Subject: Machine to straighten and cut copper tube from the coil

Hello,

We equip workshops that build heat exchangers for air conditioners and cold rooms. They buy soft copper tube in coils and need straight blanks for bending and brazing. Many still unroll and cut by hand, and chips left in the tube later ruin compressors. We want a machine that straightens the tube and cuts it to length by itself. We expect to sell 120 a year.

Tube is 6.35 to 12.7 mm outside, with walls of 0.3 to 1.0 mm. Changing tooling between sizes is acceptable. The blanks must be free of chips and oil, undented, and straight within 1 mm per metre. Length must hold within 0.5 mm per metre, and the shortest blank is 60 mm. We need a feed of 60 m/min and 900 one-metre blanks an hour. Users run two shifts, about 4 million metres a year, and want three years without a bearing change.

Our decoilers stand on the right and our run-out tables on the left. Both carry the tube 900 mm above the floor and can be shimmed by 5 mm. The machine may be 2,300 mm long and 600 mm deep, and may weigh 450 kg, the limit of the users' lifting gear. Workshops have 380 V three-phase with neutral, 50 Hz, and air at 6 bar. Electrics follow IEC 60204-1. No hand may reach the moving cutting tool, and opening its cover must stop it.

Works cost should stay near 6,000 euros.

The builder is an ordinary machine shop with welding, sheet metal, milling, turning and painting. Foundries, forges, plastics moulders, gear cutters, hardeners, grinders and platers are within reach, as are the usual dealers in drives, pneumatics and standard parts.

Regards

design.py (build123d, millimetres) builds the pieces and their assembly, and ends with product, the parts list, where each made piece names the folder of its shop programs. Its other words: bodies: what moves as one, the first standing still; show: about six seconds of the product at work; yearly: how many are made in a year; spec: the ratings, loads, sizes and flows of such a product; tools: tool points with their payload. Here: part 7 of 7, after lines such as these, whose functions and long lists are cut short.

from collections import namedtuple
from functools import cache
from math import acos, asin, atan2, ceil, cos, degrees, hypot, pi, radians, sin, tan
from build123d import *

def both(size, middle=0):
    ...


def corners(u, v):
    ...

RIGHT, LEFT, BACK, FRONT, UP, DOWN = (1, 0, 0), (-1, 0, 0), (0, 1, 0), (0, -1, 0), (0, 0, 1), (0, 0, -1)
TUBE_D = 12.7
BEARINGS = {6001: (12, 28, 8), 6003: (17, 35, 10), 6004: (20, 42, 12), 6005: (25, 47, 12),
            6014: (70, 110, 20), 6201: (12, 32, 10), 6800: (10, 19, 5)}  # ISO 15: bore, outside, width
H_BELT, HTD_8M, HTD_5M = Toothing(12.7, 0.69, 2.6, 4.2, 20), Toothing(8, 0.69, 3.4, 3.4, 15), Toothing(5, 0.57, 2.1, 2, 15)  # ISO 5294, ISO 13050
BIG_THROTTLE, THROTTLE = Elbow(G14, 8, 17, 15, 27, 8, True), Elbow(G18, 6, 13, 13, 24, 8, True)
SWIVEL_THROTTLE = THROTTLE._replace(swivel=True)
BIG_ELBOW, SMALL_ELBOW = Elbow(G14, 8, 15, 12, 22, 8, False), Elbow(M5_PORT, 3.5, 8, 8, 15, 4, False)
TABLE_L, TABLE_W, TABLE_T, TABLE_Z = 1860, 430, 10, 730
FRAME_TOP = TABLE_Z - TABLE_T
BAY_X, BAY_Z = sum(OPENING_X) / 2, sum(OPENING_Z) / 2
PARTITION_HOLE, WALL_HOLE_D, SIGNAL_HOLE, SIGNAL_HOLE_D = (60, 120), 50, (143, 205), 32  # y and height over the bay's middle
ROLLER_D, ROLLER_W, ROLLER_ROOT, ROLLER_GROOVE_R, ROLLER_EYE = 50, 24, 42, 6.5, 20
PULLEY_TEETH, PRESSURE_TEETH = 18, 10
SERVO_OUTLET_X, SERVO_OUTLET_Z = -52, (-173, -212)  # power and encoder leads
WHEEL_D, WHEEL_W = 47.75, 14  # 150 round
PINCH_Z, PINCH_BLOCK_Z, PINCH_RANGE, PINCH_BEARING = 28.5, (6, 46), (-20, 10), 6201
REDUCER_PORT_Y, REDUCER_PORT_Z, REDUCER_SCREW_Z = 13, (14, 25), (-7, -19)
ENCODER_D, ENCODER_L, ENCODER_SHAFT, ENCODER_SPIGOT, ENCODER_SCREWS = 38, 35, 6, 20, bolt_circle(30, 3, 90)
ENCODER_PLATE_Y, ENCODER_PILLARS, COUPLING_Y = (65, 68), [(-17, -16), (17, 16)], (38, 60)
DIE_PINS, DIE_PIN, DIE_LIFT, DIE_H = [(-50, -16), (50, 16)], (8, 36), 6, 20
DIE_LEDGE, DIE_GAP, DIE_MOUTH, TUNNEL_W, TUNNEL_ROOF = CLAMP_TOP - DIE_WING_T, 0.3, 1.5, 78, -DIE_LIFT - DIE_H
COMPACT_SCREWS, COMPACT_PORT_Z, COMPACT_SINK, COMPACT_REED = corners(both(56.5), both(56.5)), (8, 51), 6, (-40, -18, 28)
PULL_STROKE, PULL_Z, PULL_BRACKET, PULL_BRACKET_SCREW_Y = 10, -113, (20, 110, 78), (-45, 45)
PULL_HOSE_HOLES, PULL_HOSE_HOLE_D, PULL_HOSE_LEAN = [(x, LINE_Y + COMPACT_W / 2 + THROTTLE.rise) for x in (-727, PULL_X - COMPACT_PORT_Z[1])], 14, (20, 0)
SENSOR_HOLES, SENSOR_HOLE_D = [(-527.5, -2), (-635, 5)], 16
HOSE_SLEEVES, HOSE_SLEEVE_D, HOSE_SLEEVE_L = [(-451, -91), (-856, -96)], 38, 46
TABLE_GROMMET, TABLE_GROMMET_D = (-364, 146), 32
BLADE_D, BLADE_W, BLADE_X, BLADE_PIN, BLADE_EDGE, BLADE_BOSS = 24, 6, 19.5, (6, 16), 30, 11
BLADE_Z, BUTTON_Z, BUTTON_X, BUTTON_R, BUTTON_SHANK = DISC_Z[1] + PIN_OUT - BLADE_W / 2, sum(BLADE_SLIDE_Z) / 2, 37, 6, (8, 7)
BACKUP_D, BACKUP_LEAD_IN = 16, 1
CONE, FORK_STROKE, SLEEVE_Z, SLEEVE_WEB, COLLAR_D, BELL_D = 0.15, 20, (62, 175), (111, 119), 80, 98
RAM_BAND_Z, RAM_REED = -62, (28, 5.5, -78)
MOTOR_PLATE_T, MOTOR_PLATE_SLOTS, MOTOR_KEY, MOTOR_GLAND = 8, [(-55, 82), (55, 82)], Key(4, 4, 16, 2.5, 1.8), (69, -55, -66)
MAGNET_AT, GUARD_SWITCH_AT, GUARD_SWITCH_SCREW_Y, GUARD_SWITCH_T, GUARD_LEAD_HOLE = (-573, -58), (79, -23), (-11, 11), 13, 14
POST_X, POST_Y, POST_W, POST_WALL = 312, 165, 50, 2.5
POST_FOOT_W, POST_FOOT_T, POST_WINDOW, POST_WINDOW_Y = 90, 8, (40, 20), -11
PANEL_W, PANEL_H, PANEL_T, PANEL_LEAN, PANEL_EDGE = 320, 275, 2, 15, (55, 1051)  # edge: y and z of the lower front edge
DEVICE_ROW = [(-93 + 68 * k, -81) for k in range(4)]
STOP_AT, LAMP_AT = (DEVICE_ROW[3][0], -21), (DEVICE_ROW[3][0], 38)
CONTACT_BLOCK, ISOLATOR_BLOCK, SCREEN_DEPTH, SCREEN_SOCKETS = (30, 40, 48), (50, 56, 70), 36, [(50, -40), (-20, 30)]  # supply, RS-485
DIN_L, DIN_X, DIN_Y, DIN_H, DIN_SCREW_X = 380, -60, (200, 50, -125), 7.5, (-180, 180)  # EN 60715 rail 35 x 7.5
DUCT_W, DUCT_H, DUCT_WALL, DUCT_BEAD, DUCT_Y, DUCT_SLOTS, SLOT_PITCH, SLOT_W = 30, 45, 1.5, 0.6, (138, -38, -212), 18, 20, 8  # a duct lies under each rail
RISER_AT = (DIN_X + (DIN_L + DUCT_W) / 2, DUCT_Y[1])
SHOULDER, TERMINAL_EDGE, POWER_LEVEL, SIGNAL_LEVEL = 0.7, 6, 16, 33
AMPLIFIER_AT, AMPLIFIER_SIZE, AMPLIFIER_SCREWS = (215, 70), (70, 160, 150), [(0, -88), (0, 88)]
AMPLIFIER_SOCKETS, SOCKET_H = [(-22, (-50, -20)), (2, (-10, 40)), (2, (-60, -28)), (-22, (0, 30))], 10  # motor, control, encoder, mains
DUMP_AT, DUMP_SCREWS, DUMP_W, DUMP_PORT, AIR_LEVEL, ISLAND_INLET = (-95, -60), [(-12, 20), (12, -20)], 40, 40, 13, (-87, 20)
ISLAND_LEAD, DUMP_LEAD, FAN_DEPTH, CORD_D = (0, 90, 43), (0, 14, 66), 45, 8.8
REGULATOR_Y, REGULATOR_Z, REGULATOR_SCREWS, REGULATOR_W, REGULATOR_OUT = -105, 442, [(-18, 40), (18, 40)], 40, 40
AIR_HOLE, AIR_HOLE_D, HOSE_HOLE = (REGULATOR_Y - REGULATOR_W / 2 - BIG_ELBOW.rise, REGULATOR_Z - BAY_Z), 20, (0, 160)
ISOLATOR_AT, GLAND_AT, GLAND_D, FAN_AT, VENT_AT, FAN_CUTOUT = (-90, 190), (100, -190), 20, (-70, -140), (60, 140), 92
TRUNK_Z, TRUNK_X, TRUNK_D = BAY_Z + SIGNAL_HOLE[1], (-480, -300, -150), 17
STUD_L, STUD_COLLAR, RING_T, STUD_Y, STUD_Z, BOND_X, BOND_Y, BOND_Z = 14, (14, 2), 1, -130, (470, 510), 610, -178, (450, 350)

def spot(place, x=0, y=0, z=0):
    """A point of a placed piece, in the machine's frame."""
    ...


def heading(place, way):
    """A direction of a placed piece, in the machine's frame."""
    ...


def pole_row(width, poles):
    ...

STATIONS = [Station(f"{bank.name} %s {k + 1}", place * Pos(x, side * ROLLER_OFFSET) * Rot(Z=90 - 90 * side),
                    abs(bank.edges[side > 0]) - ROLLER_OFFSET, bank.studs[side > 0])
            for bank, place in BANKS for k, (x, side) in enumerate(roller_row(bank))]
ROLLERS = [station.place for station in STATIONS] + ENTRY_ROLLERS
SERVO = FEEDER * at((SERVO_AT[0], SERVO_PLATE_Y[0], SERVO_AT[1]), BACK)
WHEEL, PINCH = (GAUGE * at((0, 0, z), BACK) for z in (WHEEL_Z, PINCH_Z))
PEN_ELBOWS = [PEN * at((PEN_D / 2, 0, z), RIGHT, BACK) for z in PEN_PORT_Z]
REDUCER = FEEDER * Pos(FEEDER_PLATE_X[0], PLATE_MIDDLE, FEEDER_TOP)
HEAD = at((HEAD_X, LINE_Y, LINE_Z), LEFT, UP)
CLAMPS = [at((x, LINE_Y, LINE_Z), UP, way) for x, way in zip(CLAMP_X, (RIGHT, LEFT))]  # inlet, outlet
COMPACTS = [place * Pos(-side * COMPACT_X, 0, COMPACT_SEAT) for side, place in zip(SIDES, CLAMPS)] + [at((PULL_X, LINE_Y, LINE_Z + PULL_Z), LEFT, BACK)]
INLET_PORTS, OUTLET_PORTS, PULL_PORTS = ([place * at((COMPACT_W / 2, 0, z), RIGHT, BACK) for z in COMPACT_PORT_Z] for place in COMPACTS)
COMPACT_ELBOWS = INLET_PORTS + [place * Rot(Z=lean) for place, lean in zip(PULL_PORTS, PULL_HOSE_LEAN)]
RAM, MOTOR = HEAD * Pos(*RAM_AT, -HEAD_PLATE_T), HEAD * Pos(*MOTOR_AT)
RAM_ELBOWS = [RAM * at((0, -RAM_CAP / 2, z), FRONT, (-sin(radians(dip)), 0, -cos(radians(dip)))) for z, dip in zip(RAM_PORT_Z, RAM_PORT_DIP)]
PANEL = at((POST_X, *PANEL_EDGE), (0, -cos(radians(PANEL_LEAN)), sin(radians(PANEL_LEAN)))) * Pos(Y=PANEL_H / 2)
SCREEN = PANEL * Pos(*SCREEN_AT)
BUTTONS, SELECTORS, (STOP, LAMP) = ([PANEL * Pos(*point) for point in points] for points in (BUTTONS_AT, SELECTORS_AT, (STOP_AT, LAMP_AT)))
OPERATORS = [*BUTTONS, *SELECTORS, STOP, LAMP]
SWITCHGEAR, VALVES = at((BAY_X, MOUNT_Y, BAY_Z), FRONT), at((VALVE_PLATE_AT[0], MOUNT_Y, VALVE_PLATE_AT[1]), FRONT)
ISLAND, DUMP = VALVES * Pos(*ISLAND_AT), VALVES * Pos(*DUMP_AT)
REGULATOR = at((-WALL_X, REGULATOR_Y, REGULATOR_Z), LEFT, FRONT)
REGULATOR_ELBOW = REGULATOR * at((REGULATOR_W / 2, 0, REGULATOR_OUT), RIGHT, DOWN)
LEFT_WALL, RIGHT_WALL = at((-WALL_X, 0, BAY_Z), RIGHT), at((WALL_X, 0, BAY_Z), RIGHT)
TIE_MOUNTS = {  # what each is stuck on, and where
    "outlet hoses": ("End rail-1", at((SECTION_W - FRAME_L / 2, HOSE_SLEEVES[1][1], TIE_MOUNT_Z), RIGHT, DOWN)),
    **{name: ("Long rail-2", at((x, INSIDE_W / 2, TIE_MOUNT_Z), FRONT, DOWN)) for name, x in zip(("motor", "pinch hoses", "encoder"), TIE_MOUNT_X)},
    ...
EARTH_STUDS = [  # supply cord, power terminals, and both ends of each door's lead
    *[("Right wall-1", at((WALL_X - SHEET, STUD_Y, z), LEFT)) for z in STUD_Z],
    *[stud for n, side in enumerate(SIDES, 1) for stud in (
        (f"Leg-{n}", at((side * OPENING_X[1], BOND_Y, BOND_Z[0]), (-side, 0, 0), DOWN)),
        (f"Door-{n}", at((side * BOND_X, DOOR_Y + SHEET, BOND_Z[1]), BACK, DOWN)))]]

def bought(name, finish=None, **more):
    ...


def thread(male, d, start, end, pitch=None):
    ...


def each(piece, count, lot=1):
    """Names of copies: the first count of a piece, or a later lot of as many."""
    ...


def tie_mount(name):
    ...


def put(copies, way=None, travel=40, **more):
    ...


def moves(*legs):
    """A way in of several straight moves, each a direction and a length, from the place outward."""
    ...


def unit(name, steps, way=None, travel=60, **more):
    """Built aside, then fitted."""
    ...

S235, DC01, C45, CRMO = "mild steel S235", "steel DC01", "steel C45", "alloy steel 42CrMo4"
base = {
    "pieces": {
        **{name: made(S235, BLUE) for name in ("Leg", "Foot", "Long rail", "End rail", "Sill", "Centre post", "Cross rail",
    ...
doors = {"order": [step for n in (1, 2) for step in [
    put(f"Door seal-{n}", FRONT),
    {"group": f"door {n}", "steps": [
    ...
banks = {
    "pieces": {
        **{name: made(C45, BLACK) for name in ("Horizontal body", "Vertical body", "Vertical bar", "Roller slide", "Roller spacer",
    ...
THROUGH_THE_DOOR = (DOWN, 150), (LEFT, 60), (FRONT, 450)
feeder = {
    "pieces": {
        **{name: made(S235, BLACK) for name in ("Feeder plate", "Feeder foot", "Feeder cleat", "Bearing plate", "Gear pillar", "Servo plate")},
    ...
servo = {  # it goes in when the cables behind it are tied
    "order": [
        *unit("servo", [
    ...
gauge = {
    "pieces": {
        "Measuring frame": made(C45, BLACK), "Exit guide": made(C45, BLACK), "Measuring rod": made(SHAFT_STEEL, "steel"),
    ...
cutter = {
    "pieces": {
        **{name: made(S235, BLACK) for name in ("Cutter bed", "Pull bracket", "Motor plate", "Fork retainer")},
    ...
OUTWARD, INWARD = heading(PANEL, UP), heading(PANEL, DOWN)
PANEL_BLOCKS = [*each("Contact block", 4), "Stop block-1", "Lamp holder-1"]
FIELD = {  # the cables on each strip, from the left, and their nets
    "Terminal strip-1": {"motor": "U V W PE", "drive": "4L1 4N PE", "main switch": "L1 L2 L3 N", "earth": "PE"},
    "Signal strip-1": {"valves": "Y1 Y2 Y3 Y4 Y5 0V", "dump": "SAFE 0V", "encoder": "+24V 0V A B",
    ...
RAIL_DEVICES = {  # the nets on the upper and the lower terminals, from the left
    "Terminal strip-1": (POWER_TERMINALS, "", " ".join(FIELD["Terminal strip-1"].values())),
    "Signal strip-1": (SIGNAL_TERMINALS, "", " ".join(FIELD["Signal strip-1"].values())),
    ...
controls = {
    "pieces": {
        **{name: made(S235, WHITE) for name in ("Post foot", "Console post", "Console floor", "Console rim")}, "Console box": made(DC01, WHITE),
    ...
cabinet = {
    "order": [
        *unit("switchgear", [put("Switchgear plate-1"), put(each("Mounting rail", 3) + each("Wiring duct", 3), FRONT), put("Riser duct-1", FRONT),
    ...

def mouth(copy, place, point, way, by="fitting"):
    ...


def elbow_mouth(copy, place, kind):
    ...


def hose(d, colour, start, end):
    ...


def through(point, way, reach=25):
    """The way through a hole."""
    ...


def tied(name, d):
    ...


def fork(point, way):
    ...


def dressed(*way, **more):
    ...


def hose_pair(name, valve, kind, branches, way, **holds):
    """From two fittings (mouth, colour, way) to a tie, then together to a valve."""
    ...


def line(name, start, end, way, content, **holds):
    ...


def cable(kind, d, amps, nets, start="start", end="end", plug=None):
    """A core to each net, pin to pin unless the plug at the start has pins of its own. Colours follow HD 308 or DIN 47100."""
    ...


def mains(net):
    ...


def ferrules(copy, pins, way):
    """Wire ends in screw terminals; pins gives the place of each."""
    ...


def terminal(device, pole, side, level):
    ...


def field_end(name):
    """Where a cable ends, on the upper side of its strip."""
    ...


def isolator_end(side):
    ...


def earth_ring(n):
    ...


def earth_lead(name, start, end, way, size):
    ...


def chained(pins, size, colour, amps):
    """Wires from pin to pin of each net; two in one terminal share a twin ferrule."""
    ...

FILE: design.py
def duct_wires(name, power):
    """The mains or the control wires of the switchgear plate: from each terminal through the nearest slot, along the duct and up the riser."""
    level, slots = POWER_LEVEL if power else SIGNAL_LEVEL, [DIN_X + x for x in pole_row(DUCT_SLOTS * SLOT_PITCH, DUCT_SLOTS)]
    groups, ends, holds, runs, pins = {}, {}, {}, [], {}

    def point(x, y):
        return spot(SWITCHGEAR, x, y, level)

    for copy, (device, *rows) in RAIL_DEVICES.items():
        for side, nets in zip((1, -1), map(str.split, rows)):
            for pole, (net, x) in enumerate(zip(nets, pole_row(device.width, device.poles))):
                if net != "-" and mains(net) == power and not (net in BRIDGED and net in nets[:pole]):
                    slot = min(range(DUCT_SLOTS), key=lambda k: abs(slots[k] - device.x - x))
                    groups.setdefault((device.rail - (side > 0), slot, side, copy), []).append((net, str(pole + 1), terminal(device, pole, side, level)))
    for duct, y in enumerate(DUCT_Y):
        trunk = []
        for key in sorted(key for key in groups if key[0] == duct):
            _, slot, side, copy = key
            end, tie = f"{copy} {'upper' if side > 0 else 'lower'} {groups[key][0][1]}", f"duct {duct + 1} slot {slot + 1}"
            ends[end] = ferrules(copy, {pin: place for _, pin, place in groups[key]}, (0, 0, side))
            for net, pin, _ in groups[key]:
                pins.setdefault(net, []).append(f"{end}.{pin}")
            way = [end, point(slots[slot], y - side * (DUCT_W / 2 + 3)), point(slots[slot], y)]
            if not trunk:
                trunk = way
                continue
            runs.append([*way, tie])
            if tie not in holds:
                holds[tie] = fork(point(slots[slot] + 0.7 * SLOT_PITCH, y), RIGHT)
                trunk.append(tie)
        runs.append([*trunk, point(RISER_AT[0], y), "riser"])
    holds["riser"] = fork(point(RISER_AT[0], RISER_AT[1] + DUCT_W), UP)
    wires = chained(pins, 1.5, "black", lambda net: AMPS.get(net, 0.8)) if power else chained(pins, 0.5, "blue", lambda net: AMPS.get(net, 0.15))
    return {"name": name, "after": "Drive screw-1", "ends": ends, "holds": holds, "runs": [dressed(*run) for run in runs], "wires": wires}


def sensor_cables():
    """Valves, encoder, reed switches and guard switch: one trunk along the back wall, through the partition to the signal terminals."""
    reed, wall = ("0.25 flex cable", 4.2, 0.01, (1, 4)), tied("wall 1", TRUNK_D)["at"][1]
    leads = {
        "valves": ({**mouth("Valve island-1", ISLAND, ISLAND_LEAD, BACK, "ferrule"), "row": RIGHT, "pitch": 5}, "0.5 cable", 7.1, 0.6, None),
        "dump": (mouth("Dump valve-1", DUMP, DUMP_LEAD, BACK, "M8 4"), "0.25 cable", 4.2, 0.15, (4, 3)),
        "encoder": (mouth("Encoder case-1", WHEEL, (0, ENCODER_D / 2, ENCODER_PLATE_Y[1] + ENCODER_L - 7), BACK, "lead"), "0.25 screened cable", 5.3, 0.1, None),
        **{name: (mouth(f"Compact cylinder-{n}", COMPACTS[n - 1], COMPACT_REED, LEFT, "M8 4"), *reed) for n, name in enumerate(("inlet", "outlet", "pull"), 1)},
        "blade": (mouth("Feed cylinder switch-1", RAM, RAM_REED, BACK, "M8 4"), *reed),
        "guard": (mouth("Guard switch-1", HEAD, (*GUARD_SWITCH_AT, 0), DOWN, "M8 4"), "0.25 cable", 4.8, 0.05, None),
    }
    leads["inlet"][0]["after"], leads["guard"][0]["keyed"] = "Lower die-1", "a red ring"
    strip = {f"{name} terminals": field_end(name) for name in leads}
    near, far = (through((*hole, TABLE_Z + 5), DOWN, 20) for hole in SENSOR_HOLES)
    rail = tied("rail", TRUNK_D)
    return {
        "name": "Sensor and valve cables", "after": "Post bolt-1", "ends": {**{name: lead[0] for name, lead in leads.items()}, **strip},
        "holds": {"head fork": fork((-518, 20, 900), DOWN), "inlet fork": fork((*SENSOR_HOLES[0], 780), DOWN),
                  **{f"{name} fork": fork((x, wall, TRUNK_Z), RIGHT) for name, x in (("cutter", -540), ("valve", -370), ("encoder", -230))},
                  **{f"wall {n}": tied(f"wall {n}", TRUNK_D) for n in (1, 2, 3)}, "bracket": tied("pull", 8.4), "encoder tie": tied("encoder", 5.3), "rail": rail},
        "runs": [["guard", 120, (-497, 26, 962), "head fork"], ["blade", 125, (-480, 35, 975), (-505, 26, 935), "head fork"], ["head fork", 128, "inlet fork"],
                 ["inlet", 100, (-515, 25, 830), "inlet fork"], ["inlet fork", 345, *near, (-570, 70, 640), (-590, 150, 625), "cutter fork"],
                 ["outlet", 133, (-720, 60, 837), (-709, 34, 836), (-706, 2, 834), (-698, -15, 824), "bracket"],
                 ["pull", 110, (-728, -42, 816), (-712, -38, 837), (-697, -22, 828), "bracket"],
                 ["bracket", 412, (-682, -12, 775), (-650, 0, 772), *far, (-630, 80, 635), (-600, 165, 620), "cutter fork"],
                 ["dump", 295, (-590, 140, 520), (-585, 175, 600), "cutter fork"], ["valves", 185, (-435, 160, 580), "valve fork"],
                 ["encoder", 220, (-305, 150, 790), *down_the_grommet(9, -1), "encoder tie", 155, (-310, 160, 625), "encoder fork"],
                 {"via": ["cutter fork", 60.5, "wall 1", 111, "valve fork", 70.5, "wall 2", 70.5, "encoder fork", 81, "wall 3",
                          297, (-77, 177, TRUNK_Z), (-35, 154, TRUNK_Z), *through((0, SIGNAL_HOLE[0], TRUNK_Z), RIGHT, 10), "rail"], "cover": "ties"},
                 *[["rail", round(end["at"][0] - rail["at"][0]) + 32, name] for name, end in strip.items()]],
        "cables": [cable(kind, d, amps, NETS[name], name, f"{name} terminals", plug) for name, (_, kind, d, amps, plug) in leads.items()],
    }


def console_cables():
    """Up the post and round a loop that lets the panel come off; the jacket ends there, and the cores go on to the contact blocks."""
    def behind(x, y, depth):
        return spot(PANEL, x, y, -depth)

    width, height, depth = CONTACT_BLOCK
    screws, loom = corners(both(width / 2), both(height - 12)), depth + 40
    blocks = {"reset": (1, "S33 RESET"), "jog": (3, "+24V AHEAD BACK"), "mode": (4, "+24V AUTO"), "start": (2, "+24V START"),
              "stop": (5, "S11 S21 STOP2 STOP1"), "lamp": (6, "+24V 0V")}
    ends = {"terminals": field_end("console"), "link terminals": field_end("screen"),
            "jacket": {"by": "strip", "at": behind(-130, -20, loom), "along": heading(PANEL, FRONT)},
            **{name: {**mouth("Screen case-1", SCREEN, (*point, -SCREEN_DEPTH - SOCKET_H), DOWN, plug), "row": RIGHT}
               for name, point, plug in zip(("supply", "link"), SCREEN_SOCKETS, ("pluggable 5.08 2", "pluggable 3.81 2"))}}
    pins = {net: [f"jacket.{pin}"] for pin, net in enumerate(NETS["console"].split(), 1)}
    pins["+24V"].append("supply.1")
    pins["0V"].append("supply.2")
    for name, (n, nets) in blocks.items():
        ends[name] = ferrules(PANEL_BLOCKS[n - 1], {str(k + 1): spot(OPERATORS[n - 1], *screws[k], -PANEL_T - depth) for k in range(len(nets.split()))}, INWARD)
        for pin, net in enumerate(nets.split(), 1):
            pins[net].append(f"{name}.{pin}")
    forks = {f"{name} fork": fork(behind(x - 20, y, loom), RIGHT) for name, (x, y) in zip(blocks, DEVICE_ROW)}
    forks["stop fork"] = fork(behind(STOP_AT[0] + 10, STOP_AT[1] - 20, loom), heading(PANEL, BACK))
    window = POST_X, POST_Y + POST_WINDOW_Y
    return {
        "name": "Console cables", "after": "Post bolt-1", "ends": ends, "holds": {"window": fork((*window, FRAME_TOP - 5), UP), "box": tied("console", 12), **forks},
        "runs": [["terminals", 74, "window"], ["link terminals", 77, "window"], ["window", 435, (*window, 760), (POST_X, POST_Y, 1020), "box"],
                 ["box", 260, behind(10, 60, 130), behind(-15, 95, 110), "link"],
                 ["box", 325, behind(-5, 50, 130), behind(-65, 95, 115), behind(-125, 50, 95), "jacket"],
                 dressed("jacket", behind(-130, DEVICE_ROW[0][1], loom), *list(forks)[:-1], behind(STOP_AT[0] + 10, DEVICE_ROW[0][1], loom), "stop fork", cover="ties"),
                 ["stop fork", 85, "lamp"], ["jog fork", 115, "supply"], *[[name, 43, name.split()[0]] for name in forks]],
        "cables": [cable("0.5 cable", 9, 0.3, NETS["console"], "terminals", "jacket"),
                   cable("0.25 screened twisted cable", 4.7, 0.05, NETS["screen"], "link terminals", "link")],
        "wires": [[net, a, b, f"0.5 mm2 {colour}", 0.3] for (net, row), colour in zip(pins.items(), CORE_COLOURS) for a, b in zip(row, row[1:])],
    }


def supply_cord():
    gland, nets = RIGHT_WALL * Pos(*GLAND_AT), "0L1 0L2 0L3 0N PE"
    cord = cable("1.5 cable", CORD_D, AMPS["L1"], nets, "mains", "jacket")
    return {
        "name": "Supply cord", "after": "Post bolt-1",
        "ends": {"mains": {"by": "open", "at": spot(gland, 100, -20, 80), "out": FRONT}, "jacket": {"by": "strip", "at": (675, -20, 460), "along": (-0.2, -0.8, 0.55)},
                 "switch": isolator_end(-1), "earth": earth_ring(1)},
        "holds": {"gland": {"by": "Supply gland-1", "at": spot(gland, z=15), "along": LEFT}, "wall": tied("cord", CORD_D)},
        "runs": [["mains", 140, "gland", 220, (665, 95, 250), (680, 70, 320), "wall", 125, "jacket"], ["jacket", 150, "switch"], ["jacket", 150, "earth"]],
        "cables": [cord],
        "wires": [[net, f"jacket.{pin}", "earth.1" if net == "PE" else f"switch.{pin}", f"1.5 mm2 {colour}", amps] for net, pin, _, colour, amps in cord["cores"]],
    }


def servo_lead(n):
    return mouth("Servo case-1", SERVO, (SERVO_OUTLET_X, 0, SERVO_OUTLET_Z[n]), LEFT, "lead")


def drive_plug(n, plug):
    x, span = AMPLIFIER_SOCKETS[n]
    return {**mouth("Servo drive-1", SWITCHGEAR * Pos(*AMPLIFIER_AT), (x, sum(span) / 2, AMPLIFIER_SIZE[2] + SOCKET_H), UP, plug), "row": UP}


def throttle(n, colour, *lead):
    return elbow_mouth(f"Speed controller-{n}", COMPACT_ELBOWS[n - 1], THROTTLE), colour, lead


def swivel(n, colour, *lead):
    return elbow_mouth(f"Swivel controller-{n}", OUTLET_PORTS[n - 1], SWIVEL_THROTTLE), colour, lead


def reducer_port(n):
    return mouth("Pinch regulator-1", REDUCER, (0, REDUCER_PORT_Y, REDUCER_PORT_Z[n]), BACK)


def down_the_sleeve(n, y=0):
    return through((HOSE_SLEEVES[n][0], HOSE_SLEEVES[n][1] + y, FRAME_TOP + HOSE_SLEEVE_L / 2), DOWN)


def down_the_grommet(x, y):
    return through((TABLE_GROMMET[0] + x, TABLE_GROMMET[1] + y, TABLE_Z - TABLE_T / 2), DOWN, 8)


def through_the_wall(height):
    return through(spot(LEFT_WALL, HOSE_HOLE[0], HOSE_HOLE[1] + height), RIGHT)


def through_the_partition(y, z):
    return through((0, PARTITION_HOLE[0] + y, BAY_Z + PARTITION_HOLE[1] + z), RIGHT)


NETS, BRIDGED = {name: nets for cables in FIELD.values() for name, nets in cables.items()}, ("+24V", "0V", "PE")
AMPS = {"L1": 4.8, "L2": 1.2, "N": 4.4, "2L1": 4, "2N": 4, "4L1": 4, "4N": 4, "3L2": 0.4, "3N": 0.4, "PE": 0, "+24V": 2, "0V": 2, "SAFE": 1.1}
PHASE_COLOURS = ("brown", "black", "grey")
CORE_COLOURS = ("white", "brown", "green", "yellow", "grey", "pink", "blue", "red", "black", "violet", "grey-pink", "red-blue")
lines = {
    "pieces": {"Tie mount": bought("self-adhesive cable tie mount 19 x 19", "white plastic", material="ABS"),
               "Earth stud": bought("earthing weld stud M6 x 14 with a contact collar", "copper", material=S235,
                                    threads=[thread(True, 6, (0, 0, STUD_COLLAR[1]), (0, 0, STUD_L))]),
               "Earth washer": bought("toothed lock washer M6", "zinc steel", material="spring steel"), "Earth nut": bought("ISO4032 M6")},
    "joins": [*[[tie_mount(name), copy, "glue"] for name, (copy, _) in TIE_MOUNTS.items()],
              *[[f"Earth stud-{n}", copy, "weld"] for n, (copy, _) in enumerate(EARTH_STUDS, 1)]],
    "order": [put(tie_mount("outlet hoses"), path=moves((RIGHT, 10), (DOWN, 200))),
              put([tie_mount(name) for name in ("motor", "pinch hoses", "encoder", "wall 1", "wall 2", "wall 3", "rail")],
                  path=moves((FRONT, 50), (DOWN, 60), (FRONT, 400))),
              put(tie_mount("roof"), path=moves((DOWN, 80), (FRONT, 300))),
              put([tie_mount("cord"), tie_mount("fan")], path=moves((LEFT, 80), (FRONT, 400))),
              *[put([f"Earth {piece}-{n}" for n in studs], path=moves((way, 80), (FRONT, 150)))
                for studs, way in (((1, 2, 5), LEFT), ((3,), RIGHT)) for piece in ("washer", "nut")]],
    "harnesses": [
        hose_pair("Outlet clamp hoses", 0, THROTTLE,
                  [swivel(1, "red", 282, (-911, 24, 817), (-919, -6, 818), (-901, -47, 816), *down_the_sleeve(1, 5)),
                   swivel(2, "blue", 312, (-911, 24, 860), (-920, -8, 857), (-901, -62, 845), *down_the_sleeve(1, -5))],
                  [570, (-840, -60, 600), *through_the_wall(-9), (-560, -20, 490)], tie=tied("outlet hoses", 16)),
        {**hose_pair("Pull hoses", 1, THROTTLE,
                     [throttle(3, "red", 126, (*PULL_HOSE_HOLES[0], FRAME_TOP)), throttle(4, "blue", 117, (*PULL_HOSE_HOLES[1], FRAME_TOP))],
                     [555, (-780, 45, 605), *through_the_wall(9), (-510, -30, 520)], tie=fork((-755, 88, 655), (-0.35, -0.6, -0.7))),
         "after": "@pull cylinder"},
        hose_pair("Blade feed hoses", 2, BIG_THROTTLE,
                  [(elbow_mouth("Feed speed controller-1", RAM_ELBOWS[0], BIG_THROTTLE), "red", (160, (-466, -84, 950), (-435, -86, 915))),
                   (elbow_mouth("Feed speed controller-2", RAM_ELBOWS[1], BIG_THROTTLE), "blue", (114, (-405, -72, 905)))],
                  [515, *down_the_sleeve(0), (-445, -60, 500)], tie=fork((-419, -80, 845), (-0.25, -0.1, -1))),
        hose_pair("Inlet clamp hoses", 3, THROTTLE, [throttle(1, "red", 94, (-370, 118, 800)), throttle(2, "blue", 141, (-362, 128, 835))],
                  [455, *down_the_grommet(-4, -4), (-385, 70, 610), (-412, -15, 490)], tie=fork((-368, 140, 765), (0, 0.1, -1))),
        hose_pair("Pinch hoses", 4, SMALL_ELBOW,
                  [(elbow_mouth("Pinch elbow-1", PEN_ELBOWS[0], SMALL_ELBOW), "turquoise", (235, (-305, 115, 1030), (-335, 130, 1055), (-352, 145, 1035), (-305, 163, 998))),
                   (reducer_port(0), "red", (200, (-275, 138, 1040), (-303, 152, 1052), (-320, 166, 1030), (-292, 172, 995)))],
                  [110.5, "cover", 212, (-325, 165, 785), *down_the_grommet(4, 8), "rail", 385, (-360, 90, 580), (-385, -15, 490)],
                  tie=tied("upper cover", 8), cover=tied("lower cover", 8), rail=tied("pinch hoses", 8)),
        line("Pinch regulator hose", reducer_port(1), elbow_mouth("Pinch elbow-2", PEN_ELBOWS[1], SMALL_ELBOW), [88], hose(4, "red", "start", "end")),
        line("Supply hose", elbow_mouth("Regulator elbow-1", REGULATOR_ELBOW, BIG_ELBOW), mouth("Dump valve-1", DUMP, (0, -DUMP_PORT, AIR_LEVEL), FRONT),
             [480, *through(spot(LEFT_WALL, *AIR_HOLE), RIGHT, 10), (-610, -50, 340), (-580, 100, 250)], hose(8, "blue", "start", "end")),
        line("Island hose", mouth("Dump valve-1", DUMP, (0, DUMP_PORT, AIR_LEVEL), BACK), mouth("Valve island-1", ISLAND, (*ISLAND_INLET, AIR_LEVEL), LEFT),
             [71], hose(8, "blue", "start", "end")),
        supply_cord(), duct_wires("Mains wires", True), duct_wires("Control wires", False), sensor_cables(), console_cables(),
        earth_lead("Main earth lead", earth_ring(2), field_end("earth"), [495, (690, -20, 540), (620, 60, 660), (500, 135, 690)], "2.5 mm2"),
        *[earth_lead(f"{hand} door lead", earth_ring(n), earth_ring(n + 1), [232, (side * 635, -178, 340), (side * 625, -190, 290)], "4 mm2 flex")
          for hand, side, n in (("Left", -1, 3), ("Right", 1, 5))],
        line("Main switch cable", isolator_end(1), field_end("main switch"), [385, (620, -55, 700), (490, 105, 700)], cable("1.5 cable", 8, AMPS["L1"], NETS["main switch"])),
        line("Drive mains cable", field_end("drive"), drive_plug(3, "pluggable 5.08 3"), [400, (440, 100, 695), (490, 0, 620), (530, -45, 535)],
             cable("1.5 cable", 7.4, AMPS["4L1"], NETS["drive"])),
        line("Drive control cable", field_end("servo"), drive_plug(1, "D-sub 25"), [465, (365, 105, 680), (450, 0, 590), (545, -80, 540)],
             cable("0.25 screened cable", 6, 0.05, NETS["servo"])),
        line("Fan cable", mouth("Filter fan-1", RIGHT_WALL * Pos(*FAN_AT), (38, FAN_CUTOUT / 2, 15 - FAN_DEPTH), BACK, "lead"), field_end("fan"),
             [235, (670, 10, 360), (675, 100, 385), "wall", 565, (680, 135, 600), (560, 150, 705), (420, 152, 700)],
             cable("0.5 cable", 5, 0.15, NETS["fan"]), wall=tied("fan", 5)),
        line("Cutter motor cable", mouth("Motor case-1", MOTOR, MOTOR_GLAND, FRONT, "lead"), field_end("motor"),
             [115, (-475, 132, 950), "cheek", 310, (-352, 160, 880), (-356, 162, 790), *down_the_grommet(-5, 9), "rail",
              855, (-340, 125, 540), (-180, 75, 505), *through_the_partition(6, -10), (110, 60, 610), "roof", 232, (370, 95, 705)],
             cable("0.75 cable", 6.4, 0.8, NETS["motor"]), cheek=tied("cheek", 6.4), rail=tied("motor", 6.4), roof=tied("roof", 6.4)),
        line("Servo power cable", servo_lead(0), drive_plug(0, "pluggable 5.08 4"),
             [1130, (-268, -27, 572), (-232, 35, 530), (-120, 55, 528), *through_the_partition(8, 8), (250, -30, 540), (490, -120, 480)],
             cable("0.75 screened cable", 7.2, 4, "U2 V2 W2 PE")),
        line("Servo encoder cable", servo_lead(1), drive_plug(2, "D-sub 9"),
             [1200, (-288, -62, 568), (-243, 15, 523), (-120, 38, 526), *through_the_partition(-8, 8), (250, -60, 520), (510, -140, 450)],
             {"kind": "6x0.25 screened cable", "d": 6, "from": "start", "to": "end", "amps": 0.2}),
    ],
}


# ---------------------------------------------------------------- The machine

fixed_guards = {  # they go on when the cables behind them are laid
    "order": [
        put("Servo hood-1", path=moves((DOWN, 50), *THROUGH_THE_DOOR)), put(each("Hood screw", 2), path=moves(*THROUGH_THE_DOOR)),
        *[put(copies, path=moves((FRONT, 60), (LEFT, 140), (DOWN, 150), (FRONT, 450))) for copies in ("Servo shield-1", each("Shield screw", 2))],
        *unit("rear guard", [put("Rear guard-1"), put("Belt hood-1", BACK)], BACK, 120), put(each("Rear guard screw", 3), BACK),
    ],
}

MODULES = [base, cabinet, lines, cutter, feeder, gauge, banks, controls, servo, fixed_guards, doors]


def listed(key):
    return [entry for module in MODULES for entry in module.get(key, [])]


def named(key):
    return {name: entry for module in MODULES for name, entry in module.get(key, {}).items()}


def fed(length):
    """The turn of each wheel that a length of tube drives or is driven by."""
    def angle(d):
        return round(360 * length / (pi * d))

    return {"feed": angle(PULLEY_TEETH * H_BELT.pitch / pi), "measuring wheel": angle(WHEEL_D), "pinch wheel": angle(BEARINGS[PINCH_BEARING][1]),
            "entry roller 1": -angle(ROLLER_ROOT), "entry roller 2": angle(ROLLER_ROOT),
            **{s.name % "roller": -heading(s.place, RIGHT)[0] * angle(ROLLER_ROOT) for s in STATIONS}}


def orbited(turns):
    """The head's turn, with blade and backup rollers rolling round the still tube."""
    return {"head": 360 * turns, "blade": round(360 * turns * TUBE_D / BLADE_D), **{f"backup roller {n}": round(360 * turns * TUBE_D / BACKUP_D) for n in (1, 2)}}


product = {
    "name": "Copper tube straightening and chipless cutting machine",
    "yearly": 120,
    "pieces": {name: entry if "bought" in entry else {"folder": name.lower().replace(" ", "_"), **entry} for name, entry in named("pieces").items()},
    "bodies": {"frame": [], **named("bodies")},
    # Axle screws, set screws, rod ends and all screws of head and fork go in with thread locker, which is no join here
    **{key: listed(key) for key in ("joins", "joints", "stops", "couples", "followers", "springs", "drives", "harnesses", "order")},
    "tools": [{"on": "Lower die-2", "at": spot(CLAMPS[1]), "payload_kg": 1.2},
              {"on": "Blade slide-1", "at": spot(HEAD, BLADE_X - BLADE_D / 2, 0, BLADE_Z), "payload_kg": 0.02}],
    "show": [
        {"move": {"start": 4, "pinch": PINCH_Z - BEARINGS[PINCH_BEARING][1] / 2 - TUBE_D / 2}, "seconds": 0.3},
        {"move": {"start": 0, **fed(500)}, "seconds": 1.8},
        {"move": {"inlet clamp": DIE_LIFT - DIE_GAP, "outlet clamp": DIE_LIFT - DIE_GAP}, "seconds": 0.3},
        {"move": {**orbited(3), "blade feed": FORK_STROKE}, "seconds": 1, "steady": True},
        {"move": {**orbited(6), "blade feed": 0}, "seconds": 1, "steady": True},
        {"move": {"pull": PULL_STROKE}, "seconds": 0.3},
        {"move": {"inlet clamp": 0, "outlet clamp": 0}, "seconds": 0.3},
        {"move": {"pull": 0}, "seconds": 0.3},
        {"move": {"guard": 80, "head": 360 * 7}, "seconds": 1.2},  # the guard switch lets the head run out
    ],
    "spec": {
        "size": [1980, 516, 1317], "volts": 380, "watts": 1100,
        "grams": 380000,
        "work": [{"drive": "blade feed", "by": "fluid", "out": "blade slide", "travel": CONE * FORK_STROKE, "newtons": 600, "rated": 570}],
        "flows": [{"of": "air", "bar": 6, "bore": 4, "in": spot(REGULATOR, -83, 0, REGULATOR_OUT),
                   "out": spot(REGULATOR_ELBOW, BIG_ELBOW.reach - 2, 0, BIG_ELBOW.rise)}],
        "loads": [{"joint": "feed", "newton_metres": 22}, {"joint": "pull", "newtons": 1680}, {"joint": "inlet clamp", "newtons": 1680},
                  {"on": "Roller-11", "newtons": 900, "way": UP, "at": spot(ROLLERS[10], 0, -ROLLER_ROOT / 2)}],
        "mates": [["Console panel-1", "22 hole", spot(STOP), OUTWARD], ["Motor case-1", "IEC 63 B14 motor"], ["Servo plate-1", "planetary 80 mount"],
                  ["Head plate-1", "ISO mounting 40", spot(RAM), RIGHT], ["Drive pulley-1", "keyed hub 20"], ["Feed gear-1", "keyed hub 20"],
                  ["Roller-1", "housing seat 6001"], ["Bearing plate-1", "housing seat 6004"], ["Spindle-1", "housing seat 6005"],
                  ["Filter regulator-1", "G1/4 port"]],
    },
}
